Riders of one sports motorcycle model want a rear shock absorber that they can set for their own weight, for the road and for track days. It bolts into the machine's existing mounts, with no change to the frame. It works outdoors in rain, road salt and thrown grit. Dealers must be able to renew its seals without scrapping its main parts.

Beside the shock, about 150 mm away on the subframe, the machine has two band clamps for a canister 50 to 54 mm across. They may be used for whatever doesn't fit between the mounts.

We are a general machining firm: milling, turning, sheet cutting, small moulding, spring winding, welding and assembly. Outside suppliers do casting, forging, extrusion, grinding, heat treatment and coating, and sell standard parts.

| Item | Target or limit |
|---|---|
| Volume | 1,500 a year |
| Bolt centres, wheel hanging | 311 mm, adjustable over at least 5 mm |
| Mounts, both ends | M10 bolt in a fork 24 mm wide; tilt at least 1.5° each way |
| Room round the line between the bolts | 95 mm diameter, pipes excepted |
| Room at the clamps | 60 mm diameter, 155 mm long, pipes excepted |
| Stroke | at least 45 mm |
| Spring rate, -20 to 100 °C | 125 to 155 N/mm |
| Preload adjustment | at least 8 mm |
| Damping at 1 m/s, as delivered | compression 1.5 to 2.5 kN; rebound 6.5 to 9.5 kN |
| Damping adjusters | compression and rebound apart, by hand, at least 20 positions each |
| Greatest load, full stroke | 14 kN, no lasting change |
| Dry mass | at most 3.2 kg |
| Works cost, tooling included | at most 400 dollars |

# The design

**Length is the scarce thing**

Between bolts 311 mm apart I need two eyes, a length adjuster, a damper and at least 45 mm of stroke. I aim for 52 mm, the last 13.5 mm on a foam bump stop.

The damper is a single tube with a gas-backed oil column. The entering rod displaces oil, and a floating piston with nitrogen behind it must take that up. The shortest pipework puts this piston in the same tube. With a 16 mm rod and a 46 mm bore, even a 45 mm stroke wants about 40 cm³ of gas, of which 31 are left at full stroke. The hollow in the cylinder's head can hold 13; the rest fills 11 mm of tube, and the floating piston takes 18 more. Cutting the stroke to 45 mm frees 7 mm, and only 5 mm is spare below the damper's piston, so the unit comes out at least 17 mm too long, even with the damper's nut sunk into the floating piston. Leaving out the hose port can't win that back, as there are only 15 mm between eye and tube. The gas therefore goes into a reservoir in the clamps, joined by a hose. The cylinder's eye goes on the frame, so that the hose doesn't work at every stroke.

The reservoir is 52 mm outside and 45 mm in bore. Its gas space holds about 46 cm³. The full stroke pushes in 201 mm² x 52 mm = 10.5 cm³, so pressure rises by 46 / 35.5, or 30%. At 12 bar the gas pushes the rod out with 241 N. The floating piston starts 7 mm from its oil-side stop, which allows for oil shrinking in the cold.

The bore follows from rebound. Eight kilonewtons on the 1,460 mm² round the rod is 55 bar; a 40 mm bore would need 76. Gas pressure adds to that, so I size for 80 bar. The tube's thinnest wall under pressure is 1.93 mm, at the thread relief: 8 x 46 / (2 x 1.93) = 95 MPa, against 240 for 6061-T6 at yield.

**A spring close to its limit**

An air spring would be light, but between -20 and 100 °C its pressure changes by 373 / 253, nearly half. The rate band allows 155 / 125, about a quarter, so it is a steel coil.

I choose 12 mm wire, 85 mm outside, with 3.9 active turns: 139 N/mm. It is 158 mm long free and 148 fitted. The preload ring moves 9 mm, for 8.5 to 17.5 mm of preload. At full preload and stroke the force is 69.5 x 139 = 9.7 kN, and the shear stress 8 x 9,660 x 73 / (π x 12³) = 1,040 MPa. Peened, preset chrome-silicon wire bears about 1,060; ordinary spring wire would take a set.

Would thicker, ordinary wire do? At 13 mm the stress falls to about 820 MPa, but the same rate needs 5.4 active turns. That is 96 mm solid, with 88 mm left at full stroke. At the stiffest permitted rate it still weighs 1.63 kg against 1.20, and takes the whole unit to 3.29 kg. I keep 12 mm and order grade, peening and presetting.

The spring stands on a ring threaded on the tube (M52 x 1.5) and pushes at the other end on a ring threaded on a short sleeve. Each has a lock ring. The sleeve is a cup round the bump stop, and slides over the tube's end at full stroke. Its floor rests on the rod-end bracket's shoulder, so on a bump the spring's load bypasses the rod; only at full extension does the rod hold the preload. The floor dishes under 9.7 kN. At 11 mm thick I estimate 100 MPa at its hole; half the thickness would mean four times that, past yield. Two holes drain it.

Beyond 17.5 mm of preload, one more turn of the ring on the tube would use up the 2% between 1,040 and 1,060 MPa, and many more would close the coils on a bump. So a stop ring, thread-locked on the tube, ends the travel there; at 58 mm across it clears the coils. The ring on the sleeve could be wound down to the same effect, so the sleeve's thread ends at a shoulder right under it.

With the spring at 1.20 kg, the rest must be light. Steel tubes with these walls would add about 0.5 kg for cylinder and reservoir and miss the mass limit. Tubes, heads, pistons, rings, bracket and eye are 6061-T6.

**Valves, and knobs that a hand can reach**

The piston has six 6 mm compression ports and six 4 mm rebound ports, each set shut by bending shims: seven for compression, ten for rebound. At low speed the oil passes a 3 mm brass jet in the rod's tip, opened and closed by a needle inside the hollow rod.

An eye blocks the rod's far end, so no screw can reach that needle in line. A push rod carries a 4 mm cross pin through a slot in the bracket, and a 40 mm knob on the bracket's M30 x 1 thread moves the pin. Two turns give 2 mm.

Oil displaced by the rod passes a second needle in the reservoir head and, at speed, three more shims. On return it lifts a light check plate. That needle's knob sits on the reservoir's end and also turns twice. Twelve grooves and a sprung ball give 24 clicks on each.

**What 1,500 a year asks**

Forged eyes would need dies and then nearly all the same machining, so the cost limit decides for bar and drawn tube. It also decides what is shared. Both tubes have the same M48 x 1 joint, wire clip and 42 x 2.5 O-rings; both eyes have the same bearing, and all four spacers are alike.

- Tubes: turned from drawn tube and fine bored. The cylinder is bored to 46.03 mm and hard anodised to 46.00.
- Rod: C45, drilled from both ends, induction hardened, ground to 15.94 mm and chromed to 15.99. The threads stay soft.
- Pistons, caps, rings, sleeve, needles and knobs: turned, then drilled, milled or fluted. Notches have round corners for the cutter.
- Shims: laser cut from hardened strip.
- Bump stop and top-out ring: the only two moulded pieces, with draft.
- Bought: bearings, seals, guide bush, clips, pin, balls, hose and its ends, fill valve, plug and standard fasteners.

Assembly starts with the bearing in the cylinder's head, then the tube, its two rings and the stop ring, which a gauge holds at its height while the thread lock cures. The rod goes in with its piston stack, then seal head, clip and end cap. Push rod, bump stop and bracket follow, and the cross pin is pressed in through the knob. The preload ring winds back far enough for the spring to go on loose. Then come seat rings, eye, hose and reservoir. The damper is filled under vacuum, plugged and charged.

**Against the brief**

- Length: met, 311 mm, adjustable from 309.5 to 315.5.
- Mounts: met, 24 mm over the spacers, 10.2 mm bores, 2° each way.
- Room: met, 85 mm across the spring; the reservoir is 52 mm by 137 with its knob fully out.
- Stroke: met, 52 mm.
- Rate and preload: met, 139 N/mm and 9 mm. A low shear modulus of 78.5 GPa, less 2% at 100 °C, still gives 131.
- Damping: to be tested. I estimate 1.9 kN in compression and 8.0 in rebound.
- Adjusters: met for positions, 25 each, by hand. They aren't fully apart: the rebound jet also passes oil in compression, and needs a check valve.
- 14 kN: to be tested; the eye holds by calculation. Its shank is weakest at its 13.9 mm marking groove: 14,000 / 152 = 92 MPa, against 240. The spring has only 2% in hand, which wire and winding tolerances can use up; these must be set, and its fatigue life worked out, before release.
- Seals: met. The end cap jacks off and the clip releases the seal head. One thread-locked joint on the rod must be undone to slide it off, and one at each tube to reach the O-ring of its head.
- Mass: met, 2.86 kg.
- Volume: not shown. The processes above need no forging or casting, but the machine hours for 1,500 a year must be added up.
- Cost: not costed. Bar stock, shared pieces and only two moulds serve it; a full costing must be held against the 400 dollars.
- Rain, salt and grit: not shown. Wiper, eye seals and drains are drawn, but most of the outer aluminium is bare. It needs a coating, then a salt and grit test.

Some weak spots stay open. Behind the clip groove the tube wall is 1.3 mm; I estimate 125 MPa there at 80 bar, and far less margin if the clip has no friction, so that case must be worked out, the wall thickened if it fails, and the tube given a proof test. Length has no hard stop: a groove marks the eye's limit, but a stop must be added to keep it from being screwed out. The push rod has 0.71 mm of wall beside its pin hole, where the press fit's stress is still to be calculated. The reservoir valve's flange is 1 mm thick and must be tightened gently, to a torque yet to be set. That valve's needle O-ring passes a cross hole on its way in, where the bore is wide enough not to squeeze it. The bracket and valve body take several set-ups each.

design.py (build123d, millimetres) builds the pieces and their assembly, and ends with product, the parts list, where each made piece names the folder of its shop programs. Its other words: bodies: what moves as one, the first standing still; joins: how the copies of a body hold; joints: a tree, each at 0 in the pose drawn; stops: copies that meet at the end of a range; couples: gears, screws, belts and cables; followers: pushed along until they touch; springs: their two ends; order: each copy with the way it comes from, and how far; show: about six seconds of the product at work; stands: false if it is held, hung or bolted down; mounted: what a wall, door or bench holds; bends: pressed aside as the other moves; part_of: the larger machine; yearly: how many are made in a year; spec: the ratings, loads, sizes and flows of such a product. Part 1 of 2:

FILE: design.py
"""Rear motorcycle shock: monotube damper, coil spring and a reservoir on a hose, fully extended."""

from math import cos, radians, sqrt, tan

from build123d import *


# Pieces on the shock's axis are drawn at their height above the lower eye's tip,
# those of the reservoir at their height above its lower end.

# Threads: (diameter, pitch)
TUBE_THREAD, SLEEVE_THREAD, EYE_THREAD = (52, 1.5), (56, 1.5), (16, 1.5)
HEAD_THREAD, KNOB_THREAD, VALVE_THREAD, ROD_THREAD, BRACKET_THREAD = (48, 1), (30, 1), (24, 1), (12, 1.25), (15, 1)
BANJO_THREAD, FILL_THREAD, SEAT_THREAD, JET_THREAD, NEEDLE_THREAD = (10, 1), (8, 1), (8, 0.75), (7, 0.75), (6, 0.75)

BORE, ROD_D, STROKE = 46, 16, 52
ROD_GROUND_D = 15.94  # under 25 um of chrome
TUBE_BORE = BORE + 0.03  # under 30 um of hard anodising; fine bored in place of honed
PLAY, PRESS = 0.1, 0.04  # on the diameter: sliding fits, press fits
GLAND = {1.5: (1.2, 2), 2.5: (2, 3.3)}  # O-ring cord: groove depth and width
NEEDLE_LEAD, PUSH_LEAD = 20, 30  # degrees from the axis: the cones that lead the adjusters' O-rings in
CLIP_WIRE, CLIP_GROOVE_R = 1.6, 0.9  # round groove to DIN 7993

# Eyes
LOWER_EYE_Z, UPPER_EYE_Z, EYE_D, EYE_W = 18, 329, 36, 20
BEARING_BORE, BEARING_D, BEARING_W, RACE_W, BEARING_BALL = 15, 26, 12, 9, 22  # ISO 12240-1 GE 15
BEARING_SEAT_D = BEARING_D - 0.03  # stays tight in hot aluminium
SNAP_D, SNAP_W, SNAP_GROOVE_W = 27.2, 1.2, 1.3  # groove to DIN 472
MOUNT_W, MOUNT_BORE, FLANGE_D, FLANGE_T = 24, 10.2, 25.6, 1.8  # takes an M10 bolt
EYE_SEAL_Z0, SPACER_LAND_D = 7.1, 24
NECK_D, NECK_Z, NECK_FILLET, SHANK_Z = 17, 307, 8, 277.5
HEX_AF, HEX_Z, NUT_Z, NUT_T = 24, 286, 294, 6.5
LENGTH_IN, LENGTH_OUT, MARK_W = 1.5, 4.5, 1  # the eye's travel each way, and the groove that marks its end
LUG_D, LUG_FILLET = 37, 3

# Cylinder
TUBE_D, PLAIN_D, SHOULDER_D = 52, 50.2, 44
SHOULDER_Z, CONE_Z, SEAM_Z, BAND_Z, THREAD_Z0, THREAD_Z1, TUBE_TOP, CAP_TOP = 37, 47, 51, 69, 74, 149, 189, 190.5
SPIGOT_L, SPIGOT_THREAD_L, SPIGOT_SEAL, WELL_D, WELL_L = 20, 10, 16.5, 36, 13
PORT_R, PORT_Z, PORT_TILT, PORT_TURN, PORT_FACE_D, PORT_DEPTH, PORT_THREAD_L = 23, 44, 18, 137, 18, 18, 10
CLIP_Z, SEAL_HEAD_Z, SEAL_HEAD_TOP, SEAL_HEAD_SEAL_Z = 181.5, 156.5, 183, 167
CAP_Z, CAP_RECESS_D, CAP_RECESS_Z, JACK_THREAD, JACK_R = 184, 28, 186.5, (4, 0.7), 18.5
BUSH_D, BUSH_Z, BUSH_L, SEAL_D, ROD_SEAL_Z, WIPER_Z, SEAL_H = 18, 160, 10, 22, 172, 179, 4
WIPER_LIP_D, WIPER_LIP_T, WIPER_BOSS_D = 20, 1, 26
TOP_OUT_D, TOP_OUT_BORE, BEAD_D, BEAD_H = 38, 20, 39.6, 2

# Rod and piston
ROD_TIP, ROD_THREAD_Z, ROD_SHOULDER, SPINDLE_D = 116, 131, 153, 11.96
ROD_GROUND_TOP, ROD_RUN_OUT, ROD_NOSE_Z, ROD_TOP, ROD_NOSE_D = 244, 247.5, 260, 263, 13.6
NEEDLE_BORE, ROD_BORE, ROD_BORE_Z, BLEED_D, BLEED_Z, JET_TAP_L = 6, 7, 181, 2.5, 155.5, 10.5
WASHER_D, WASHER_T, CLAMP_D, CLAMP_T, SHIM_T, THICK_SHIM_T, SHIM_BORE = 36, 3, 17, 0.5, 0.15, 0.25, 12.1
# At 1 m/s the stacks give about 2 kN in compression and 8 kN in rebound
COMPRESSION_STACK, REBOUND_STACK = (38, 38, 38, 32, 28, 24, 20), (36, 36, 36, 36, 36, 32, 32, 28, 24, 20)
GAUGE = {d: THICK_SHIM_T if d == REBOUND_STACK[0] else SHIM_T for d in COMPRESSION_STACK + REBOUND_STACK}
PISTON_D, PISTON_H, BAND_T, BAND_W = 45.6, 15, 1.2, 7
PISTON_TOP = ROD_SHOULDER - WASHER_T - CLAMP_T - len(COMPRESSION_STACK) * SHIM_T
PISTON_Z = PISTON_TOP - PISTON_H
PISTON_NUT_Z = PISTON_Z - sum(map(GAUGE.get, REBOUND_STACK)) - CLAMP_T - WASHER_T
PISTON_PORTS = dict(count=6, radius=14.5, compression_d=6, rebound_d=4, feed_depth=3)

# Rebound adjuster
JET_AF, JET_HEAD, JET_THREAD_L, JET_TOP, SEAT_BORE = 9, 2.5, 9, 143, 3
STEM_D, TIP_D, TAPER_L, TAPER_SHUT = 4.2, 1.2, 4, 2.4  # both needles; they shut this far above the tip
NEEDLE_Z, NEEDLE_SEAL_Z, PUSH_ROD_Z, PUSH_ROD_D, TANG_D, TANG_L = 159, 163, 169, 5.8, 3, 6
PIN_D, PIN_L, PIN_Z, PIN_HOLE_D, DRIFT_HOLE_D = 4, 35, 270, 4.05, 2.5
REBOUND_TRAVEL, OVERTRAVEL = 1, 0.5  # the needle's travel each way, and the slot's spare length beyond shut
BOSS_D, BOSS_Z, BRACKET_Z, KNOB_THREAD_Z, SOCKET_Z, SOCKET_THREAD_Z = 21, 249, 260, 274, 272, 275.5
PUSH_GUIDE_D, PUSH_SEAL_D, PUSH_MOUTH_D = 6, PUSH_ROD_D + 2 * GLAND[1.5][0], 8.9
PUSH_NECK_D, PUSH_NECK_Z, PUSH_NECK_LEAD, PUSH_NECK_R = 5.4, 267, 15, 1  # the O-ring's way onto the push rod, to ISO 3601-2
REBOUND_D, REBOUND_Z, REBOUND_TOP, REBOUND_CLICK_Z = 40, 262.5, 285.5, 264.7
FLUTES, FLUTE_DEPTH, REBOUND_FLUTE_D, COMPRESSION_FLUTE_D = 12, 0.8, 20, 12
CLICKS, CLICK_D, CLICK_DEPTH, BALL_D, KNOB_PLAY = 12, 4, 0.4, 3, 0.2
DETENT_SPRING = dict(wire=0.5, outer=2.9, active_coils=3, free_length=4.2, fitted_length=3.6)

# Spring and its seats
RING_D, LOCK_T, SEAT_T, PILOT_D, PILOT_H, LOCK_FACE_D, LOCK_FACE_H = 74, 6, 7, 60.4, 3, 66, 0.8
NOTCHES, NOTCH_W, NOTCH_DEPTH, NOTCH_R = 12, 6.5, 3, 1.5
SPRING_Z, SPRING_TOP = 105, 253
PRELOAD_OFF, PRELOAD_ON = 1.5, 7.5  # the preload ring's travel each way
STOP_D, STOP_T = 58, 5  # the ring that ends that travel; the sleeve's shoulder has the same diameter, clear of the coils
SPRING = dict(wire=12, outer=85, active_coils=3.9, free_length=158, fitted_length=SPRING_TOP - SPRING_Z)
SPRING_WIRE = dict(grade="54SiCr6", tensile_MPa=1900, shot_peened=True, preset_to_length=76)
SLEEVE_Z, SLEEVE_TOP, SLEEVE_BORE = 236, SPRING_TOP + SEAT_T + LOCK_T, 51.4
SLEEVE_RECESS, DRAIN_D, DRAIN_R = 47, 2.5, 20.5
BUMP_Z, BUMP_D, BUMP_NOSE_D = 229, 40, 34  # squeezed to a third of its height at full stroke

# Reservoir
RES_AT, RES_LEAN = (-145, 65, 196), (12, 9, 45)
RES_D, RES_BAND_D, RES_COLLAR_D, RES_HEAD_D, RES_AF, RES_CROWN_D = 52, 51.4, 50, 49, 36, 28
RES_BAND_Z, RES_SEAM_Z, RES_COLLAR_Z, RES_SHOULDER_Z, RES_TOP = 74, 94, 99, 117.5, 123
RES_PORT_R, RES_PORT_Z, RES_BANJO_SWING = 23.5, 106.5, -38
RES_BORE, FLOAT_Z, FLOAT_H, GAS_CLIP_Z, GAS_CAP_Z, GAS_CAP_TOP, GAS_WELL_Z = 45, 49, 18, 3.5, 2, 24, 17
GAS_CAP_SINK = 5  # the cap is pushed in so far to fit or free its clip
FLOAT_CUP, PULLER_THREAD, PULLER_L, FILL_SEAL_D = 6, (5, 0.8), 6, 11.4
FLOAT_BAND_W, FLOAT_BAND_Z, FLOAT_SEAL_Z = 5, FLOAT_Z + 5, FLOAT_Z + 13.5

# Compression adjuster
VALVE_BORE, VALVE_THREAD_Z, VALVE_SEAL_D, VALVE_SEAL_Z = 28, 112, 24.5, 120.6
VALVE_FLANGE_D, VALVE_FLANGE_T = 27, 1
VALVE_NECK_D, VALVE_AF, VALVE_TOP, VALVE_HUB_Z, VALVE_STEM_D, VALVE_STEM_Z = 20, 17, 130.5, 114, 12, 98
VALVE_CHAMBER_D, VALVE_STOP_Z, VALVE_SEAT_Z, VALVE_FEED_D, VALVE_FEED_Z = 6.5, 121, 104, 3, 108.5
VALVE_BORE_TOP, VALVE_LEAD_Z, VALVE_PISTON_H, CHECK_GUIDE_D, CHECK_T, CHECK_LIFT = 99.5, 111, 8, 10.5, 0.3, 1
VALVE_PISTON_TOP = VALVE_STEM_Z - CHECK_LIFT - CHECK_T
VALVE_PISTON_Z = VALVE_PISTON_TOP - VALVE_PISTON_H
VALVE_PORTS = dict(count=3, radius=9, compression_d=4, rebound_d=4, feed_depth=2)
# With the needle shut, the shims pass the rod's oil at 14 bar at 1 m/s
VALVE_SHIM_D, VALVE_SHIMS, VALVE_CLAMP_D, SEAT_AF, SEAT_SHANK_D, SEAT_THREAD_Z = 24, 3, 11, 13, 7.96, 96
CHECK_SPRING = dict(wire=1.1, outer=14.8, active_coils=5, free_length=18, fitted_length=VALVE_HUB_Z - VALVE_STEM_Z + CHECK_LIFT)
COMPRESSION_IN, COMPRESSION_OUT = 0.25, 1.25  # the needle's travel each way
COMPRESSION_D, COMPRESSION_Z, COMPRESSION_TOP = 29, 124.5, 135.5
DRIVE_AF, DRIVE_L, DRIVE_Z, DRIVE_TOP, COMPRESSION_CLICK_Z, COMPRESSION_SEAL_Z = 5, 11, 131, 133, 127.5, 115.5
SCREW_THREAD, SCREW_HOLE_D, SCREW_SINK_D, SCREW_TAP_L = (3, 0.5), 3.4, 6.8, 6.5  # takes ISO 10642 M3 x 8

# Hose
HOSE_D, HOSE_BORE, BANJO_D, BANJO_W, BANJO_NECK_D, GASKET_T = 10.5, 6.4, 16.5, 10, 7.5, 1
BANJO_BORE = 4.6
FERRULE_D, FERRULE_AT, FERRULE_L, FERRULE_WALL = 12.8, 20, 22, 1.5
BOLT_AF, BOLT_HEAD, BOLT_L = 14, 4.5, 20
BOLT_THREAD_L, BOLT_BORE, BOLT_BORE_L, BOLT_FEED_D = 9.5, 4.5, 17, 3

RES = Location(RES_AT, RES_LEAN)
PORT = Rot(0, 0, PORT_TURN) * Pos(PORT_R, 0, PORT_Z) * Rot(0, 90 + PORT_TILT, 0)
RES_PORT = Pos(RES_PORT_R, 0, RES_PORT_Z) * Rot(0, 90, 0)
OIL_PORT = Pos(0, RES_AF / 2, RES_PORT_Z) * Rot(-90, 0, 0)  # for vacuum filling and bleeding
PORTS = [PORT * Rot(0, 0, 180), RES * RES_PORT * Rot(0, 0, RES_BANJO_SWING)]
BANJOS = [port * Pos(0, 0, GASKET_T + BANJO_W / 2) for port in PORTS]
EYES = [Pos(0, 0, z) * Rot(0, 90, 0) for z in (LOWER_EYE_Z, UPPER_EYE_Z)]
FLIP = Rot(180, 0, 0)
EYE_SIDES = [eye * side for eye in EYES for side in (Location(), FLIP)]
UP = (Align.CENTER, Align.CENTER, Align.MIN)
DOWN = (Align.CENTER, Align.CENTER, Align.MAX)
CUT = Mode.SUBTRACT


# ---- Features that several pieces share

class R(float):
    """A corner's radius, where a plain number is a chamfer."""


def turn(*points, mode=Mode.ADD):
    """Revolves an outline of (diameter, z) or (diameter, z, chamfer or radius) about Z."""
    with BuildSketch() as half:
        Polygon(*[(d / 2, z) for d, z, *_ in points], align=None)
        for d, z, size in (p for p in points if len(p) == 3):
            corner = half.vertices().sort_by_distance((d / 2, z, 0))[0]
            (fillet if isinstance(size, R) else chamfer)(corner, float(size))
    revolve(Plane.XZ * half.face(), Axis.Z, mode=mode)


def bore(*points):
    """Cuts a stepped hole along Z."""
    turn((0, points[0][1]), *points, (0, points[-1][1]), mode=CUT)


def groove(d0, d1, z, width):
    turn((d0, z - width / 2), (d1, z - width / 2), (d1, z + width / 2), (d0, z + width / 2), mode=CUT)


def gland(d, z, cord):
    """An O-ring's groove in a shaft that seals in a bore of d."""
    depth, width = GLAND[cord]
    groove(d - 2 * depth, d + 1, z, width)


def lead_in(mouth, d, z, way, angle):
    """Two points of an O-ring's lead-in, in a bore or on a shaft: a cone that narrows from its mouth at z to d."""
    return [(mouth, z), (d, z + way * (mouth - d) / 2 / tan(radians(angle)))]


def relief(thread):
    """The diameter of the run-out groove of an outside thread."""
    return thread[0] - 1.4 * thread[1]


def tap_drill(thread):
    return thread[0] - thread[1]


def blind_thread(thread, z, length, run_out):
    bore((thread[0], z), (thread[0], z + length), (tap_drill(thread), z + length), (tap_drill(thread), z + length + run_out))


def sink(place, d, depth):
    """A flat-bottomed hole along the place's -Z."""
    with Locations(place):
        Cylinder(d / 2, depth, align=DOWN, mode=CUT)


def cross_hole(d, z):
    with Locations(Pos(0, 0, z)):
        Cylinder(d / 2, 2 * RING_D, rotation=(0, 90, 0), mode=CUT)


def flats(count, across, z0, z1, start=0):
    with Locations(Pos(0, 0, z0)), PolarLocations(across / 2, count, start):
        Box(RING_D, RING_D, z1 - z0, align=(Align.MIN, Align.CENTER, Align.MIN), mode=CUT)


def corners(af):
    """The diameter to which a hexagon's corners are turned."""
    return round(af / cos(radians(30)) - 0.2, 1)


def spigot(z, way):
    """The threaded, sealed plug of both heads, from the seam at z."""
    d, pilot = HEAD_THREAD[0], BORE - PLAY
    rows = [(0, 0), (relief(HEAD_THREAD), 0), (relief(HEAD_THREAD), 2), (d, 2.7), (d, SPIGOT_THREAD_L - 0.5),
            (pilot, SPIGOT_THREAD_L + 0.5),
            (pilot, SPIGOT_L, 0.5), (0, SPIGOT_L)]
    turn(*[(d, z + way * h, *edge) for d, h, *edge in rows])
    gland(BORE, z + way * SPIGOT_SEAL, 2.5)
    bore((WELL_D, z + way * SPIGOT_L), (WELL_D, z + way * (SPIGOT_L - WELL_L)))


def socket(z, way):
    """The mouth of a tube that takes a spigot, with a lead-in for its O-ring."""
    d, pitch = HEAD_THREAD
    rows = [(d + 0.6, 0), (d, 0.3), (d, SPIGOT_THREAD_L), (d + 0.2, SPIGOT_THREAD_L), (d + 0.2, 12), (d - pitch, 12), (BORE, 14),
            (BORE, SPIGOT_L + 1)]
    bore(*[(d, z + way * h) for d, h in rows])


def clip_groove(z):
    with Locations(Pos(0, 0, z)):
        Torus((BORE + CLIP_WIRE) / 2 - CLIP_GROOVE_R, CLIP_GROOVE_R, mode=CUT)


def band_groove(d, z, width):
    """The seat of a guide band that runs in a bore of d."""
    groove(d - 2 * BAND_T, d, z, width + 0.2)


def clip_seat(z, way):
    """Two points of the 45 degree cone that presses a wire clip into its groove."""
    reach = CLIP_WIRE / sqrt(2)
    return [(BORE - gap, z - way * (reach - gap / 2)) for gap in (PLAY, CLIP_WIRE + PLAY)]


def bearing_seat(place):
    with Locations(place):
        Cylinder(BEARING_SEAT_D / 2, EYE_D, mode=CUT)
        with Locations(*[(0, 0, side * (RACE_W + SNAP_GROOVE_W) / 2) for side in (-1, 1)]):
            Cylinder(SNAP_D / 2, SNAP_GROOVE_W, mode=CUT)
    for side in (Location(), FLIP):
        with Locations(place * side * Pos(0, 0, EYE_W / 2)):
            Cone(BEARING_SEAT_D / 2, BEARING_SEAT_D / 2 + 0.5, 0.5, align=DOWN, mode=CUT)


def ports(d, z0, z1, count, radius, compression_d, rebound_d, feed_depth, inlet):
    """Two sets of ports. Each is fed by a channel from the rim, under the shims that shut the other set."""
    for size, start, top in ((compression_d, 0, inlet > 0), (rebound_d, 180 / count, inlet < 0)):
        with Locations(Pos(0, 0, z0)), PolarLocations(radius, count, start):
            Cylinder(size / 2, z1 - z0, align=UP, mode=CUT)
            with Locations((0, 0, z1 - z0 - feed_depth if top else 0)):
                Box(d, size, feed_depth, align=(Align.MIN, Align.CENTER, Align.MIN), mode=CUT)


def flutes(d, flute_d, z0, z1):
    with Locations(Pos(0, 0, z0)), PolarLocations(d / 2 - FLUTE_DEPTH + flute_d / 2, FLUTES):
        Cylinder(flute_d / 2, z1 - z0, align=UP, mode=CUT)


def click_r(hub_d):
    """How far the detent grooves in a knob reach from its axis."""
    return (hub_d + KNOB_PLAY) / 2 + CLICK_DEPTH


def click_grooves(hub_d, z0, z1):
    with Locations(Pos(0, 0, z0)), PolarLocations(click_r(hub_d) - CLICK_D / 2, CLICKS):
        Cylinder(CLICK_D / 2, z1 - z0, align=UP, mode=CUT)


def detent(hub_d, z):
    """The floor of a detent's hole, looking out along +Y."""
    return Pos(0, click_r(hub_d) - BALL_D - DETENT_SPRING["fitted_length"], z) * Rot(-90, 0, 0)


def needle_point(seat_z, gap):
    tip = seat_z + gap - TAPER_SHUT
    return [(0, tip), (TIP_D, tip), (STEM_D, tip + TAPER_L)]


def make_disc(d, hole, thickness):
    with BuildPart() as p:
        Cylinder(d / 2, thickness, align=UP)
        Hole(hole / 2)
    return p.part


# ---- Cylinder

def head_blank():
    with BuildPart() as p:
        turn((0, LOWER_EYE_Z), (LUG_D, LOWER_EYE_Z), (LUG_D, SHOULDER_Z, R(LUG_FILLET)), (SHOULDER_D, SHOULDER_Z), (TUBE_D, CONE_Z),
             (TUBE_D, SEAM_Z, 0.2), (0, SEAM_Z))
        with Locations(Pos(0, 0, LOWER_EYE_Z)):
            Sphere(LUG_D / 2, arc_size2=0, align=DOWN)
        spigot(SEAM_Z, 1)
        bore((WELL_D / 2, SEAM_Z + SPIGOT_L), (WELL_D / 2, PORT_Z))  # meets the hose port
    return p.part


def make_cylinder_head():
    with BuildPart() as p:
        add(head_blank())
        with BuildSketch(Plane.XZ) as cheeks:
            with Locations((EYE_W / 2, SHOULDER_Z)):
                RectangleRounded(EYE_D, 2 * SHOULDER_Z, LUG_FILLET, align=(Align.MIN, Align.MAX))
            mirror(about=Plane.YZ)
        extrude(amount=EYE_D, both=True, mode=CUT)
        with BuildSketch(Plane.YZ):
            with Locations((0, SHOULDER_Z)):
                Rectangle(2 * EYE_D, 2 * SHOULDER_Z, align=(Align.CENTER, Align.MAX))
                Rectangle(EYE_D, SHOULDER_Z - LOWER_EYE_Z, align=(Align.CENTER, Align.MAX), mode=CUT)
            with Locations((0, LOWER_EYE_Z)):
                Circle(EYE_D / 2, mode=CUT)
            fillet([v for v in vertices() if abs(v.X) < LUG_D / 2 and v.Y > SHOULDER_Z - 1], LUG_FILLET)
        extrude(amount=EYE_D, both=True, mode=CUT)
        bearing_seat(EYES[0])
        sink(PORT * FLIP, PORT_FACE_D, PORT_DEPTH)
        sink(PORT, BANJO_THREAD[0], PORT_THREAD_L)
        sink(PORT, tap_drill(BANJO_THREAD), PORT_DEPTH)
    return p.part


def make_cylinder_tube():
    waist = relief(TUBE_THREAD)
    with BuildPart() as p:
        turn((TUBE_BORE, SEAM_Z), (TUBE_D, SEAM_Z, 0.2), (TUBE_D, BAND_Z), (waist, BAND_Z + 1.5), (waist, THREAD_Z0 - 0.5),
             (TUBE_D, THREAD_Z0 + 0.5), (TUBE_D, THREAD_Z1 - 0.9), (PLAIN_D, THREAD_Z1), (PLAIN_D, TUBE_TOP, 0.3), (BORE + 0.8, TUBE_TOP),
             (TUBE_BORE, TUBE_TOP - 1.2))
        socket(SEAM_Z, 1)
        clip_groove(CLIP_Z)
    return p.part


def make_seal_head():
    d, land, seat = BORE - PLAY, ROD_D + 0.4, clip_seat(CLIP_Z, 1)
    top = WIPER_Z + SEAL_H + WIPER_LIP_T
    with BuildPart() as p:
        turn((BUSH_D, BUSH_Z, 0.4), (TOP_OUT_D, BUSH_Z), (TOP_OUT_D, SEAL_HEAD_Z, 0.5), (d, SEAL_HEAD_Z, 0.6), *seat,
             (seat[1][0], SEAL_HEAD_TOP, 0.3), (WIPER_BOSS_D, SEAL_HEAD_TOP), (WIPER_BOSS_D, top, 0.3), (WIPER_LIP_D, top, 0.3),
             (WIPER_LIP_D, WIPER_Z), (land, WIPER_Z), (land, BUSH_Z + BUSH_L), (BUSH_D, BUSH_Z + BUSH_L))
        gland(BORE, SEAL_HEAD_SEAL_Z, 2.5)
        groove(ROD_D, BEAD_D, BUSH_Z - BEAD_H / 2, BEAD_H)  # holds the top-out ring
        groove(ROD_D, SEAL_D, ROD_SEAL_Z + SEAL_H / 2 + 0.25, SEAL_H + 0.5)
        groove(ROD_D, SEAL_D, WIPER_Z + SEAL_H / 2, SEAL_H)
    return p.part

def make_end_cap():
    d = TUBE_BORE + PRESS
    with BuildPart() as p:
        turn((CAP_RECESS_D, CAP_Z), (d, CAP_Z, 0.5), (d, TUBE_TOP), (PLAIN_D - 0.6, TUBE_TOP), (PLAIN_D - 0.6, CAP_TOP, 0.5),
             (ROD_D + 1, CAP_TOP, 0.3), (ROD_D + 1, CAP_RECESS_Z), (CAP_RECESS_D, CAP_RECESS_Z, R(1)))
        with Locations(Pos(0, 0, CAP_TOP)), PolarLocations(JACK_R, 2):
            Hole(JACK_THREAD[0] / 2, CAP_TOP - CAP_Z)  # two screws jack the cap off for service
    return p.part


def make_top_out_ring():  # 90 Shore A
    bead = BUSH_Z - BEAD_H
    with BuildPart() as p:
        turn((TOP_OUT_BORE, ROD_SHOULDER), (WASHER_D, ROD_SHOULDER, R(0.5)), (TOP_OUT_D - 0.2, bead), (BEAD_D, bead), (BEAD_D + 0.1, BUSH_Z),
             (TOP_OUT_BORE + 0.4, BUSH_Z))
    return p.part


# ---- Rod and piston

def make_rod():
    d, stud = ROD_THREAD[0], BRACKET_THREAD[0]
    with BuildPart() as p:
        turn((0, ROD_TIP), (d, ROD_TIP, 0.9), (d, ROD_THREAD_Z), (SPINDLE_D, ROD_THREAD_Z), (SPINDLE_D, ROD_SHOULDER, R(0.5)),
             (ROD_GROUND_D, ROD_SHOULDER, 0.2), (ROD_GROUND_D, ROD_GROUND_TOP), (stud, ROD_GROUND_TOP + 2), (stud, ROD_NOSE_Z),
             (ROD_NOSE_D, ROD_NOSE_Z + 0.7), (ROD_NOSE_D, ROD_TOP, 0.3), (0, ROD_TOP))  # the nose seats on the bracket's floor
        blind_thread(JET_THREAD, ROD_TIP, JET_TAP_L, 2)
        bore((ROD_BORE, ROD_TOP), *lead_in(ROD_BORE, NEEDLE_BORE, ROD_BORE_Z, -1, NEEDLE_LEAD), (NEEDLE_BORE, ROD_TIP))
        cross_hole(BLEED_D, BLEED_Z)
    return p.part


def make_piston():
    middle = PISTON_Z + PISTON_H / 2
    with BuildPart() as p:
        turn((ROD_THREAD[0], PISTON_Z, 0.3), (PISTON_D, PISTON_Z, 0.5), (PISTON_D, PISTON_TOP, 0.5), (ROD_THREAD[0], PISTON_TOP, 0.3))
        band_groove(BORE, middle, BAND_W)
        gland(BORE - 2 * BAND_T, middle, 1.5)
        ports(PISTON_D, PISTON_Z, PISTON_TOP, **PISTON_PORTS, inlet=-1)
    return p.part


def make_shim(d):
    return make_disc(d, SHIM_BORE, GAUGE[d])


def make_clamp_shim():
    return make_disc(CLAMP_D, SHIM_BORE, CLAMP_T)


def make_stop_washer():
    with BuildPart() as p:
        turn((SHIM_BORE, 0, 0.5), (WASHER_D, 0, 0.5), (WASHER_D, WASHER_T, 0.5), (SHIM_BORE, WASHER_T, 0.5))
    return p.part


def make_jet():
    d, root, top = JET_THREAD[0], NEEDLE_BORE - PLAY, ROD_TIP + JET_THREAD_L
    with BuildPart() as p:
        turn((SEAT_BORE, ROD_TIP - JET_HEAD), (corners(JET_AF), ROD_TIP - JET_HEAD, 0.5), (corners(JET_AF), ROD_TIP), (root, ROD_TIP),
             (root, ROD_TIP + 1.5), (d, ROD_TIP + 2), (d, top - 0.5), (root, top), (root, JET_TOP, 0.3), (SEAT_BORE, JET_TOP))
        flats(6, JET_AF, ROD_TIP - JET_HEAD, ROD_TIP, 30)
    return p.part


def make_rebound_needle():
    d, tang = NEEDLE_BORE - PLAY, TANG_D + PRESS / 2
    with BuildPart() as p:
        turn(*needle_point(JET_TOP, REBOUND_TRAVEL), (STEM_D, NEEDLE_Z), (d, NEEDLE_Z, 0.4), (d, PUSH_ROD_Z), (tang, PUSH_ROD_Z),
             (tang, PUSH_ROD_Z + TANG_L, 0.3), (0, PUSH_ROD_Z + TANG_L))
        gland(NEEDLE_BORE, NEEDLE_SEAL_Z, 1.5)
    return p.part


def make_push_rod():
    top, floor = PIN_Z + PIN_D, PUSH_ROD_Z + TANG_L + 2
    cone = [(*point, R(PUSH_NECK_R)) for point in lead_in(PUSH_ROD_D, PUSH_NECK_D, PUSH_NECK_Z, 1, PUSH_NECK_LEAD)]
    with BuildPart() as p:
        turn((0, floor), (TANG_D, floor), (TANG_D, PUSH_ROD_Z, 0.3), (PUSH_ROD_D, PUSH_ROD_Z, 0.3), *cone,
             (PUSH_NECK_D, top, 0.3), (0, top))  # the neck is under the O-ring's bore, so the ring passes the cross hole unstretched
        cross_hole(PIN_D - PRESS / 2, PIN_Z)
    return p.part


def make_bump_stop():
    with BuildPart() as p:
        turn((ROD_D - 0.6, BUMP_Z), (BUMP_NOSE_D, BUMP_Z, R(3)), (BUMP_D, BOSS_Z), (ROD_D + 0.1, BOSS_Z))
    return p.part


# ---- Rod end

def make_end_bracket():
    d, root, boss, hexagon = KNOB_THREAD[0], relief(KNOB_THREAD), BOSS_D + PRESS, corners(HEX_AF)
    with BuildPart() as p:
        turn((0, BOSS_Z), (boss - 0.6, BOSS_Z), (boss, BOSS_Z + 1), (boss, BRACKET_Z),
             (d, BRACKET_Z, 0.3), (d, KNOB_THREAD_Z - 1.8), (root, KNOB_THREAD_Z - 1.8), (root, KNOB_THREAD_Z), (d, KNOB_THREAD_Z + 0.7),
             (d, HEX_Z - 2.2), (root, HEX_Z - 1.5), (HEX_AF - 0.4, HEX_Z - 1.5), (HEX_AF - 0.4, HEX_Z), (hexagon, HEX_Z + 1),
             (hexagon, NUT_Z - 0.6), (HEX_AF, NUT_Z), (0, NUT_Z))
        blind_thread(BRACKET_THREAD, BOSS_Z, ROD_TOP - BOSS_Z - 1.6, 1.6)
        blind_thread(EYE_THREAD, NUT_Z, SOCKET_THREAD_Z - NUT_Z, SOCKET_Z - SOCKET_THREAD_Z)
        seal_top = ROD_TOP + GLAND[1.5][1]  # an O-ring on the push rod keeps water out of the rod
        bore(*lead_in(PUSH_MOUTH_D, PUSH_SEAL_D, ROD_TOP, 1, PUSH_LEAD), (PUSH_SEAL_D, seal_top), (PUSH_GUIDE_D, seal_top),
             (PUSH_GUIDE_D, SOCKET_Z))
        flats(6, HEX_AF, HEX_Z, NUT_Z)
        with BuildSketch(Plane.YZ):
            with Locations((0, PIN_Z - OVERTRAVEL / 2)):
                SlotCenterToCenter(2 * REBOUND_TRAVEL + OVERTRAVEL, PIN_D + PLAY, rotation=90)
        extrude(amount=d, both=True, mode=CUT)
        sink(detent(d, REBOUND_CLICK_Z) * FLIP, BALL_D + PLAY, d)
    return p.part


def make_rebound_knob():
    d, hub = KNOB_THREAD[0], KNOB_THREAD[0] + KNOB_PLAY
    thread_z = KNOB_THREAD_Z + 2 * REBOUND_TRAVEL
    with BuildPart() as p:
        turn((hub, REBOUND_Z), (REBOUND_D, REBOUND_Z, 0.5), (REBOUND_D, REBOUND_TOP - 2.5, R(3)), (d + 2, REBOUND_TOP),
             (d, REBOUND_TOP, 0.3), (d, thread_z), (hub, thread_z - KNOB_PLAY / 2))
        groove(d, PIN_L + 0.6, PIN_Z, PIN_D + PLAY)  # carries the cross pin
        flutes(REBOUND_D, REBOUND_FLUTE_D, REBOUND_Z, REBOUND_TOP)
        click_grooves(d, REBOUND_Z, PIN_Z)
        sink(Pos(-d / 2, 0, PIN_Z) * Rot(0, 90, 0), PIN_HOLE_D, d)  # the pin goes in here
        sink(Pos(d / 2, 0, PIN_Z) * Rot(0, -90, 0), DRIFT_HOLE_D, d)  # and is driven out from here
    return p.part


def make_lock_nut():
    d = corners(HEX_AF)
    with BuildPart() as p:
        turn((EYE_THREAD[0], 0, 0.3), (HEX_AF, 0), (d, 0.6), (d, NUT_T - 0.6), (HEX_AF, NUT_T), (EYE_THREAD[0], NUT_T, 0.3))
        flats(6, HEX_AF, 0, NUT_T, 30)
    return p.part


def eye_blank():
    with BuildPart() as p:
        turn((0, SHANK_Z), (EYE_THREAD[0], SHANK_Z, 1), (EYE_THREAD[0], NECK_Z - 0.5), (NECK_D, NECK_Z), (NECK_D, UPPER_EYE_Z),
             (0, UPPER_EYE_Z))
        groove(relief(EYE_THREAD), NECK_D, NUT_Z + NUT_T - LENGTH_OUT - MARK_W / 2, MARK_W)  # comes out of the nut at full length
        with Locations(Pos(0, 0, UPPER_EYE_Z)):
            Sphere(EYE_D / 2)
        fillet(p.edges().filter_by(GeomType.CIRCLE).filter_by(lambda e: abs(e.radius - NECK_D / 2) < 0.01).sort_by(Axis.Z)[-1], NECK_FILLET)
    return p.part


def make_eye():
    with BuildPart() as p:
        add(eye_blank())
        flats(2, EYE_W, NECK_Z, UPPER_EYE_Z + EYE_D)
        bearing_seat(EYES[1])
    return p.part


def make_spacer():
    face, plug = BEARING_W / 2, BEARING_BORE + 0.02
    flange, seal = MOUNT_W / 2 - FLANGE_T, BEARING_D - 2 * GLAND[2.5][0]
    with BuildPart() as p:
        turn((MOUNT_BORE, 0.5), (plug, 0.5, 0.4), (plug, face), (BEARING_BORE + 3, face), (SPACER_LAND_D, face + 0.3),
             (SPACER_LAND_D, flange), (FLANGE_D, flange), (FLANGE_D, MOUNT_W / 2, R(1.5)), (MOUNT_BORE, MOUNT_W / 2, 0.3))
        groove(seal, SPACER_LAND_D + 1, (EYE_SEAL_Z0 + flange) / 2, flange - EYE_SEAL_Z0)
    return p.part


# ---- Spring and its seats

def make_ring(thread, thickness, collar_d, collar_h):
    top = thickness + collar_h
    with BuildPart() as p:
        turn((thread[0], 0, 0.3), (RING_D, 0, 0.4), (RING_D, thickness, 0.4), (collar_d, thickness), (collar_d, top, 0.3), (thread[0], top, 0.3))
        with BuildSketch():
            with PolarLocations(RING_D / 2 - NOTCH_DEPTH, NOTCHES):
                RectangleRounded(NOTCH_W, NOTCH_W, NOTCH_R, align=(Align.MIN, Align.CENTER))
        extrude(amount=thickness, mode=CUT)
    return p.part


def make_preload_ring():
    return make_ring(TUBE_THREAD, SEAT_T, PILOT_D, PILOT_H)


def make_stop_ring():
    d = TUBE_THREAD[0]
    with BuildPart() as p:
        turn((d, 0, 0.3), (STOP_D, 0, 0.3), (STOP_D, STOP_T, 0.3), (d, STOP_T, 0.3))
    return p.part


def make_preload_lock_ring():
    return make_ring(TUBE_THREAD, LOCK_T - LOCK_FACE_H, LOCK_FACE_D, LOCK_FACE_H)


def make_seat_ring():
    return make_ring(SLEEVE_THREAD, SEAT_T, PILOT_D, PILOT_H)


def make_seat_lock_ring():
    return make_ring(SLEEVE_THREAD, LOCK_T - LOCK_FACE_H, LOCK_FACE_D, LOCK_FACE_H)


def make_spring_sleeve():
    d, root, stop = SLEEVE_THREAD[0], relief(SLEEVE_THREAD), SPRING_TOP - PILOT_H  # the seat ring stops on the shoulder
    with BuildPart() as p:
        turn((SLEEVE_BORE, SLEEVE_Z, 0.3), (STOP_D, SLEEVE_Z, 1), (STOP_D, stop, 0.2), (root, stop), (root, SPRING_TOP - 1),
             (d, SPRING_TOP), (d, SLEEVE_TOP, 1), (SLEEVE_RECESS, SLEEVE_TOP, 0.5),
             (SLEEVE_RECESS, BRACKET_Z, R(1.5)), (BOSS_D, BRACKET_Z, 0.5), (BOSS_D, BOSS_Z), (SLEEVE_BORE, BOSS_Z, R(2)))
        with Locations(Pos(0, 0, BRACKET_Z)), PolarLocations(DRAIN_R, 2):
            Hole(DRAIN_D / 2, BRACKET_Z - BOSS_Z)
    return p.part


def make_spring(wire, outer, fitted_length, **_):
    return make_disc(outer, outer - 2 * wire, fitted_length)


# ---- Reservoir

def make_reservoir_tube():
    step = GAS_CAP_TOP + GAS_CAP_SINK - 0.5
    with BuildPart() as p:
        turn((BORE + 0.8, 0), (RES_D, 0, R(1.5)), (RES_D, RES_BAND_Z - 0.5), (RES_BAND_D, RES_BAND_Z + 0.5), (RES_BAND_D, RES_SEAM_Z, 0.6),
             (RES_BORE, RES_SEAM_Z), (RES_BORE, step + 1.5), (BORE, step), (BORE, 1.2))
        socket(RES_SEAM_Z, -1)
        clip_groove(GAS_CLIP_Z)
    return p.part


def reservoir_head_blank():
    core, well = tap_drill(VALVE_THREAD), RES_SEAM_Z - SPIGOT_L + WELL_L
    with BuildPart() as p:
        turn((0, RES_SEAM_Z), (RES_COLLAR_D, RES_SEAM_Z, 0.2), (RES_COLLAR_D, RES_COLLAR_Z - 0.5), (RES_HEAD_D, RES_COLLAR_Z),
             (RES_HEAD_D, RES_SHOULDER_Z, R(1)), (RES_CROWN_D, RES_TOP), (0, RES_TOP))
        spigot(RES_SEAM_Z, -1)
        bore((VALVE_BORE + 1, well), (VALVE_BORE, well + 1.5), (VALVE_BORE, VALVE_BORE_TOP), (core, VALVE_BORE_TOP),
             (core, VALVE_THREAD_Z), (VALVE_THREAD[0], VALVE_THREAD_Z), (VALVE_THREAD[0], VALVE_SEAL_Z - 0.3), (VALVE_SEAL_D, VALVE_SEAL_Z),
             (VALVE_SEAL_D, RES_TOP - 0.5), (VALVE_SEAL_D + 0.4, RES_TOP))
    return p.part


def make_reservoir_head():
    with BuildPart() as p:
        add(reservoir_head_blank())
        flats(2, RES_AF, RES_COLLAR_Z, RES_TOP, 90)
        flats(1, 2 * RES_PORT_R, RES_COLLAR_Z, RES_TOP)
        sink(RES_PORT, BANJO_THREAD[0], PORT_THREAD_L)
        sink(RES_PORT, tap_drill(BANJO_THREAD), PORT_DEPTH)
        sink(OIL_PORT, FILL_THREAD[0], PORT_THREAD_L)
    return p.part


def make_floating_piston():
    d, top, floor = RES_BORE - 3 * PLAY, FLOAT_Z + FLOAT_H, FLOAT_Z + FLOAT_CUP
    with BuildPart() as p:
        turn((0, floor), (WELL_D, floor, R(1)), (WELL_D, FLOAT_Z), (d, FLOAT_Z, 0.6), (d, top, 0.6), (0, top))
        band_groove(RES_BORE, FLOAT_BAND_Z, FLOAT_BAND_W)
        gland(RES_BORE, FLOAT_SEAL_Z, 2.5)
        blind_thread(PULLER_THREAD, floor, PULLER_L, 2)
    return p.part


def make_gas_cap():
    seat, port, floor = clip_seat(GAS_CLIP_Z, -1), FILL_THREAD[0], GAS_WELL_Z + GLAND[1.5][0]
    with BuildPart() as p:
        turn((WELL_D, GAS_CAP_Z, 0.5), (seat[1][0], GAS_CAP_Z, 0.3), *seat[::-1], (BORE - PLAY, GAS_CAP_TOP, 0.3), (port, GAS_CAP_TOP),
             (port, floor), (FILL_SEAL_D, floor), (FILL_SEAL_D, GAS_WELL_Z), (WELL_D, GAS_WELL_Z, R(1)))
        gland(BORE, GAS_WELL_Z + 2, 2.5)
    return p.part


# ---- Compression adjuster

def make_valve_body():
    d, flange = VALVE_THREAD[0], RES_TOP + VALVE_FLANGE_T
    root, core = VALVE_SEAL_D - 2 * GLAND[1.5][0], tap_drill(SEAT_THREAD)
    with BuildPart() as p:
        turn((0, VALVE_STEM_Z), (VALVE_STEM_D, VALVE_STEM_Z),
             (VALVE_STEM_D, VALVE_HUB_Z), (d, VALVE_HUB_Z, 0.7), (d, VALVE_SEAL_Z), (root, VALVE_SEAL_Z), (root, RES_TOP),
             (VALVE_FLANGE_D, RES_TOP), (VALVE_FLANGE_D, flange, 0.2), (VALVE_NECK_D, flange), (VALVE_NECK_D, VALVE_TOP, 0.4),
             (0, VALVE_TOP))
        bore((SEAT_THREAD[0], VALVE_STEM_Z), (SEAT_THREAD[0], VALVE_SEAT_Z + 1.5), (core, VALVE_SEAT_Z + 1.5),
             *lead_in(core, VALVE_CHAMBER_D, VALVE_LEAD_Z, 1, NEEDLE_LEAD), (VALVE_CHAMBER_D, VALVE_STOP_Z),
             (NEEDLE_THREAD[0], VALVE_STOP_Z), (NEEDLE_THREAD[0], VALVE_TOP))
        flats(2, VALVE_AF, flange, VALVE_TOP)
        cross_hole(VALVE_FEED_D, VALVE_FEED_Z)
        sink(detent(VALVE_NECK_D, COMPRESSION_CLICK_Z) * FLIP, BALL_D + PLAY, VALVE_NECK_D)
    return p.part

def make_compression_needle():
    d, thread, collar = VALVE_CHAMBER_D - PLAY, NEEDLE_THREAD[0], VALVE_STOP_Z - COMPRESSION_OUT
    root, head = relief(NEEDLE_THREAD), VALVE_FEED_Z + VALVE_FEED_D
    with BuildPart() as p:
        turn(*needle_point(VALVE_SEAT_Z, COMPRESSION_IN), (STEM_D, head), (d, head, 0.4), (d, collar), (root, collar), (root, collar + 1.5),
             (thread, collar + 2), (thread, DRIVE_TOP, 0.5), (0, DRIVE_TOP))
        gland(VALVE_CHAMBER_D, COMPRESSION_SEAL_Z, 1.5)
        flats(2, DRIVE_AF - PLAY / 2, DRIVE_Z - 0.2, DRIVE_TOP, 90)
        blind_thread(SCREW_THREAD, DRIVE_TOP, -SCREW_TAP_L, -1.5)
    return p.part


def make_valve_piston():
    d = VALVE_BORE - 1.5 * PLAY
    with BuildPart() as p:
        turn((SEAT_THREAD[0], VALVE_PISTON_Z, 0.3), (d, VALVE_PISTON_Z, 0.3), (d, VALVE_PISTON_TOP, 0.3), (CHECK_GUIDE_D, VALVE_PISTON_TOP),
             (CHECK_GUIDE_D, VALVE_STEM_Z), (SEAT_THREAD[0], VALVE_STEM_Z))
        gland(VALVE_BORE, VALVE_PISTON_Z + VALVE_PISTON_H / 2, 1.5)
        ports(d, VALVE_PISTON_Z, VALVE_PISTON_TOP, **VALVE_PORTS, inlet=1)
    return p.part


def make_valve_shim():
    return make_disc(VALVE_SHIM_D, SEAT_THREAD[0] + PLAY, SHIM_T)


def make_check_plate():
    return make_disc(VALVE_SHIM_D, CHECK_GUIDE_D + 3 * PLAY, CHECK_T)


def make_seat_bolt():
    d, clamp = SEAT_THREAD[0], VALVE_PISTON_Z - VALVE_SHIMS * SHIM_T
    head, end = clamp - 1, clamp - 4
    with BuildPart() as p:
        turn((SEAT_BORE, end), (corners(SEAT_AF), end, 0.7), (corners(SEAT_AF), head), (VALVE_CLAMP_D, head), (VALVE_CLAMP_D, clamp),
             (SEAT_SHANK_D, clamp), (SEAT_SHANK_D, SEAT_THREAD_Z), (d, SEAT_THREAD_Z), (d, VALVE_SEAT_Z, 0.7),
             (SEAT_BORE, VALVE_SEAT_Z))
        flats(6, SEAT_AF, end, head, 30)
    return p.part


def make_compression_knob():
    hub, sunk = VALVE_NECK_D + KNOB_PLAY, (SCREW_SINK_D - SCREW_HOLE_D) / 2
    with BuildPart() as p:
        turn((hub, COMPRESSION_Z), (COMPRESSION_D, COMPRESSION_Z, 0.5), (COMPRESSION_D, COMPRESSION_TOP, R(2.5)),
             (SCREW_SINK_D, COMPRESSION_TOP), (SCREW_HOLE_D, COMPRESSION_TOP - sunk), (SCREW_HOLE_D, DRIVE_Z), (hub, DRIVE_Z))
        flutes(COMPRESSION_D, COMPRESSION_FLUTE_D, COMPRESSION_Z, COMPRESSION_TOP)
        click_grooves(VALVE_NECK_D, COMPRESSION_Z, DRIVE_Z)
        with BuildSketch(Plane.XY.offset(DRIVE_Z)):
            SlotOverall(DRIVE_L, DRIVE_AF)  # takes the needle's flats
        extrude(amount=DRIVE_TOP - DRIVE_Z, mode=CUT)
    return p.part


def make_banjo_bolt():
    d, waist, feed = BANJO_THREAD[0], relief(BANJO_THREAD), -GASKET_T - BANJO_W / 2
    with BuildPart() as p:
        turn((0, BOLT_HEAD), (BOLT_AF - 0.4, BOLT_HEAD), (corners(BOLT_AF), BOLT_HEAD - 0.7), (corners(BOLT_AF), 0), (d, 0), (d, -3),
             (waist, -3.7), (waist, BOLT_THREAD_L - BOLT_L + 0.7), (d, BOLT_THREAD_L - BOLT_L), (d, -BOLT_L, 0.7), (BOLT_BORE, -BOLT_L),
             (BOLT_BORE, BOLT_BORE_L - BOLT_L), (0, BOLT_BORE_L - BOLT_L))
        flats(6, BOLT_AF, 0, BOLT_HEAD, 30)
        cross_hole(BOLT_FEED_D, feed)
    return p.part


# ---- Bought parts

def make_o_ring(inside, cord):
    with BuildPart() as p:
        Torus((inside + cord) / 2, cord / 2)
    return p.part


def make_wire_clip():
    with BuildPart() as p:
        with BuildSketch(Plane.XZ), Locations((BORE / 2, 0)):
            Circle(CLIP_WIRE / 2)
        revolve(axis=Axis.Z, revolution_arc=340)
    return p.part


def make_snap_ring():
    with BuildPart() as p:
        add(make_disc(SNAP_D, SNAP_D - 3, SNAP_W))
        Box(SNAP_D, 5, SNAP_W, align=(Align.MIN, Align.CENTER, Align.MIN), mode=CUT)
    return p.part


def make_band(d, width):
    with BuildPart() as p:
        add(make_disc(d - 0.04, d - 2 * BAND_T, width))
        Box(d, 0.1, width, align=(Align.MIN, Align.CENTER, Align.MIN), mode=CUT)
    return p.part


def make_bearing_race():
    with BuildPart() as p:
        Cylinder(BEARING_D / 2, RACE_W)
        Sphere(BEARING_BALL / 2 + 0.02, mode=CUT)
    return p.part


def make_bearing_ball():
    half = BEARING_W / 2
    with BuildPart() as p:
        Sphere(BEARING_BALL / 2)
        Cylinder(BEARING_D, BEARING_W, mode=Mode.INTERSECT)
        bore((BEARING_BORE + 0.6, -half), (BEARING_BORE, 0.3 - half), (BEARING_BORE, half - 0.3), (BEARING_BORE + 0.6, half))
    return p.part


def make_guide_bush():
    with BuildPart() as p:
        turn((ROD_D + 0.03, 0), (BUSH_D, 0, 0.4), (BUSH_D, BUSH_L, 0.4), (ROD_D + 0.03, BUSH_L))
    return p.part


def make_lip_seal():
    with BuildPart() as p:
        turn((ROD_D - 0.6, 0), (ROD_D + 1.6, 0), (ROD_D + 3, 2), (SEAL_D - 1.6, 0), (SEAL_D + 0.4, 0), (SEAL_D, SEAL_H),
             (ROD_D + 0.2, SEAL_H))
    return p.part


def make_wiper():
    with BuildPart() as p:
        turn((ROD_D + 2, 0), (SEAL_D + 0.2, 0), (SEAL_D + 0.2, SEAL_H), (ROD_D + 3, SEAL_H), (ROD_D + 0.6, SEAL_H + 2),
             (ROD_D - 0.4, SEAL_H + 2), (ROD_D + 0.6, SEAL_H - 1))
    return p.part


def make_piston_nut():
    with BuildPart() as p:
        turn((ROD_THREAD[0], 0), (18, 0), (20.78, 0.8), (20.78, 10), (18, 10.8), (ROD_THREAD[0], 10.8))
        flats(6, 18, 0, 10.8, 30)
    return p.part


def make_cross_pin():
    with BuildPart() as p:
        turn((0, 0), (PIN_D, 0, 0.3), (PIN_D, PIN_L, 0.3), (0, PIN_L))
    return p.part


def make_ball():
    with BuildPart() as p:
        Sphere(BALL_D / 2)
    return p.part


def make_knob_screw():
    with BuildPart() as p:
        turn((0, -8), (3, -8, 0.3), (3, -1.86), (6.72, 0), (0, 0))
        with BuildSketch():
            RegularPolygon(1, 6, major_radius=False)
        extrude(amount=-1.3, mode=CUT)
    return p.part


def make_fill_valve():
    with BuildPart() as p:
        turn((0, -14), (9.5, -14, 1), (9.5, -4), (corners(13), -4), (corners(13), 0), (FILL_THREAD[0], 0), (FILL_THREAD[0], 7, 0.5), (3, 7),
             (3, 0), (0, 0))
        flats(6, 13, -4, 0)
    return p.part


def make_oil_plug():
    with BuildPart() as p:
        turn((0, -8), (FILL_THREAD[0], -8, 0.5), (FILL_THREAD[0], 0), (12, 0), (12, 3, 0.4), (0, 3))
        with BuildSketch(Plane.XY.offset(3)):
            RegularPolygon(2, 6, major_radius=False)
        extrude(amount=-5, mode=CUT)
    return p.part


def make_banjo():
    with BuildPart() as p:
        Sphere(BANJO_D / 2)
        Cylinder(BANJO_D, BANJO_W, mode=Mode.INTERSECT)
        with Locations(Rot(0, 90, 0)):
            Cylinder(BANJO_NECK_D / 2, FERRULE_AT + FERRULE_WALL, align=UP)
            Cylinder(HOSE_BORE / 2, FERRULE_AT + FERRULE_L - 2, align=UP)
            Cylinder(BANJO_BORE / 2, FERRULE_AT + FERRULE_L, align=UP, mode=CUT)
        Hole((BANJO_THREAD[0] + PLAY) / 2)
        Cylinder(6.25, 5, mode=CUT)
    return p.part


def make_ferrule():
    with BuildPart() as p:
        turn((BANJO_NECK_D, 0), (FERRULE_D, 0, R(1.5)), (FERRULE_D, FERRULE_L, 0.3), (HOSE_D, FERRULE_L), (HOSE_D, FERRULE_WALL),
             (BANJO_NECK_D, FERRULE_WALL))
        flats(8, FERRULE_D - 0.7, 0, FERRULE_L)  # left by the crimping dies
    return p.part


def make_hose():
    ends = [[(banjo * Pos(x, 0, 0)).position for x in (FERRULE_AT + FERRULE_WALL, FERRULE_AT + FERRULE_L)] for banjo in BANJOS]
    (a, b), (d, c) = ends
    with BuildPart() as p:
        with BuildLine():
            Line(a, b)
            Spline(b, c, tangents=(b - a, d - c))
            Line(c, d)
        with BuildSketch(Plane(a, z_dir=b - a)):
            Circle(HOSE_D / 2)
            Circle(HOSE_BORE / 2, mode=CUT)
        sweep()
    return p.part


def at(z, turned=0):
    return Location((0, 0, z), (0, 0, turned))


def shims(d):
    """The places of all shims of one diameter, in both stacks."""
    return ([at(PISTON_TOP + k * SHIM_T) for k, size in enumerate(COMPRESSION_STACK) if size == d]
            + [at(PISTON_Z - sum(map(GAUGE.get, REBOUND_STACK[:k + 1]))) for k, size in enumerate(REBOUND_STACK) if size == d])


ROD_END = at(0, 187)  # bracket, knob and pin, as they come tight on the rod
DETENTS = [ROD_END * detent(KNOB_THREAD[0], REBOUND_CLICK_Z), RES * detent(VALVE_NECK_D, COMPRESSION_CLICK_Z)]
PISTON_MIDDLE = PISTON_Z + PISTON_H / 2
TUBE_SEALS = [at(SEAM_Z + SPIGOT_SEAL), at(SEAL_HEAD_SEAL_Z), RES * at(RES_SEAM_Z - SPIGOT_SEAL), RES * at(GAS_WELL_Z + 2)]

if __name__ == "__main__":
    assembly = Compound(children=[
        Location() * make_cylinder_head(),  # Cylinder head-1
        Location() * make_cylinder_tube(),  # Cylinder tube-1
        Location() * make_seal_head(),  # Seal head-1
        Location() * make_end_cap(),  # End cap-1
        Location() * make_top_out_ring(),  # Top-out ring-1
        at(BUSH_Z) * make_guide_bush(),  # Guide bush-1
        at(ROD_SEAL_Z + 0.5) * make_lip_seal(),  # Rod seal-1
        at(WIPER_Z) * make_wiper(),  # Wiper-1
        *[place * make_wire_clip() for place in (at(CLIP_Z), RES * at(GAS_CLIP_Z))],  # Wire clip
        *[place * make_o_ring(42, 2.5) for place in TUBE_SEALS],  # Tube O-ring
        Location() * make_rod(),  # Rod-1
        Location() * make_piston(),  # Piston-1
        at(PISTON_MIDDLE - BAND_W / 2) * make_band(BORE, BAND_W),  # Piston band-1
        at(PISTON_MIDDLE) * make_o_ring(41, 1.5),  # Band O-ring-1
        *[place * make_shim(38) for place in shims(38)],  # Shim 38
        *[place * make_shim(36) for place in shims(36)],  # Shim 36
        *[place * make_shim(32) for place in shims(32)],  # Shim 32
        *[place * make_shim(28) for place in shims(28)],  # Shim 28
        *[place * make_shim(24) for place in shims(24)],  # Shim 24
        *[place * make_shim(20) for place in shims(20)],  # Shim 20
        *[at(z) * make_clamp_shim() for z in (ROD_SHOULDER - WASHER_T - CLAMP_T, PISTON_NUT_Z + WASHER_T)],  # Clamp shim
        *[at(z) * make_stop_washer() for z in (ROD_SHOULDER - WASHER_T, PISTON_NUT_Z)],  # Stop washer
        at(PISTON_NUT_Z) * FLIP * make_piston_nut(),  # Piston nut, thread lock-1
        Location() * make_jet(),  # Jet-1
        Location() * make_rebound_needle(),  # Rebound needle-1
        at(NEEDLE_SEAL_Z) * make_o_ring(3.5, 1.5),  # Rebound O-ring-1
        ROD_END * make_push_rod(),  # Push rod-1
        at(ROD_TOP + GLAND[1.5][1] / 2) * make_o_ring(5.5, 1.5),  # Push rod O-ring-1
        ROD_END * Location((-PIN_L / 2, 0, PIN_Z), (0, 90, 0)) * make_cross_pin(),  # Cross pin-1
        Location() * make_bump_stop(),  # Bump stop-1
        Location() * make_spring_sleeve(),  # Spring sleeve-1
        ROD_END * make_end_bracket(),  # End bracket-1
        ROD_END * make_rebound_knob(),  # Rebound knob-1
        *[place * make_spring(**DETENT_SPRING) for place in DETENTS],  # Detent spring
        *[place * at(DETENT_SPRING["fitted_length"] + BALL_D / 2) * make_ball() for place in DETENTS],  # Detent ball
        at(NUT_Z, 47) * make_lock_nut(),  # Lock nut-1
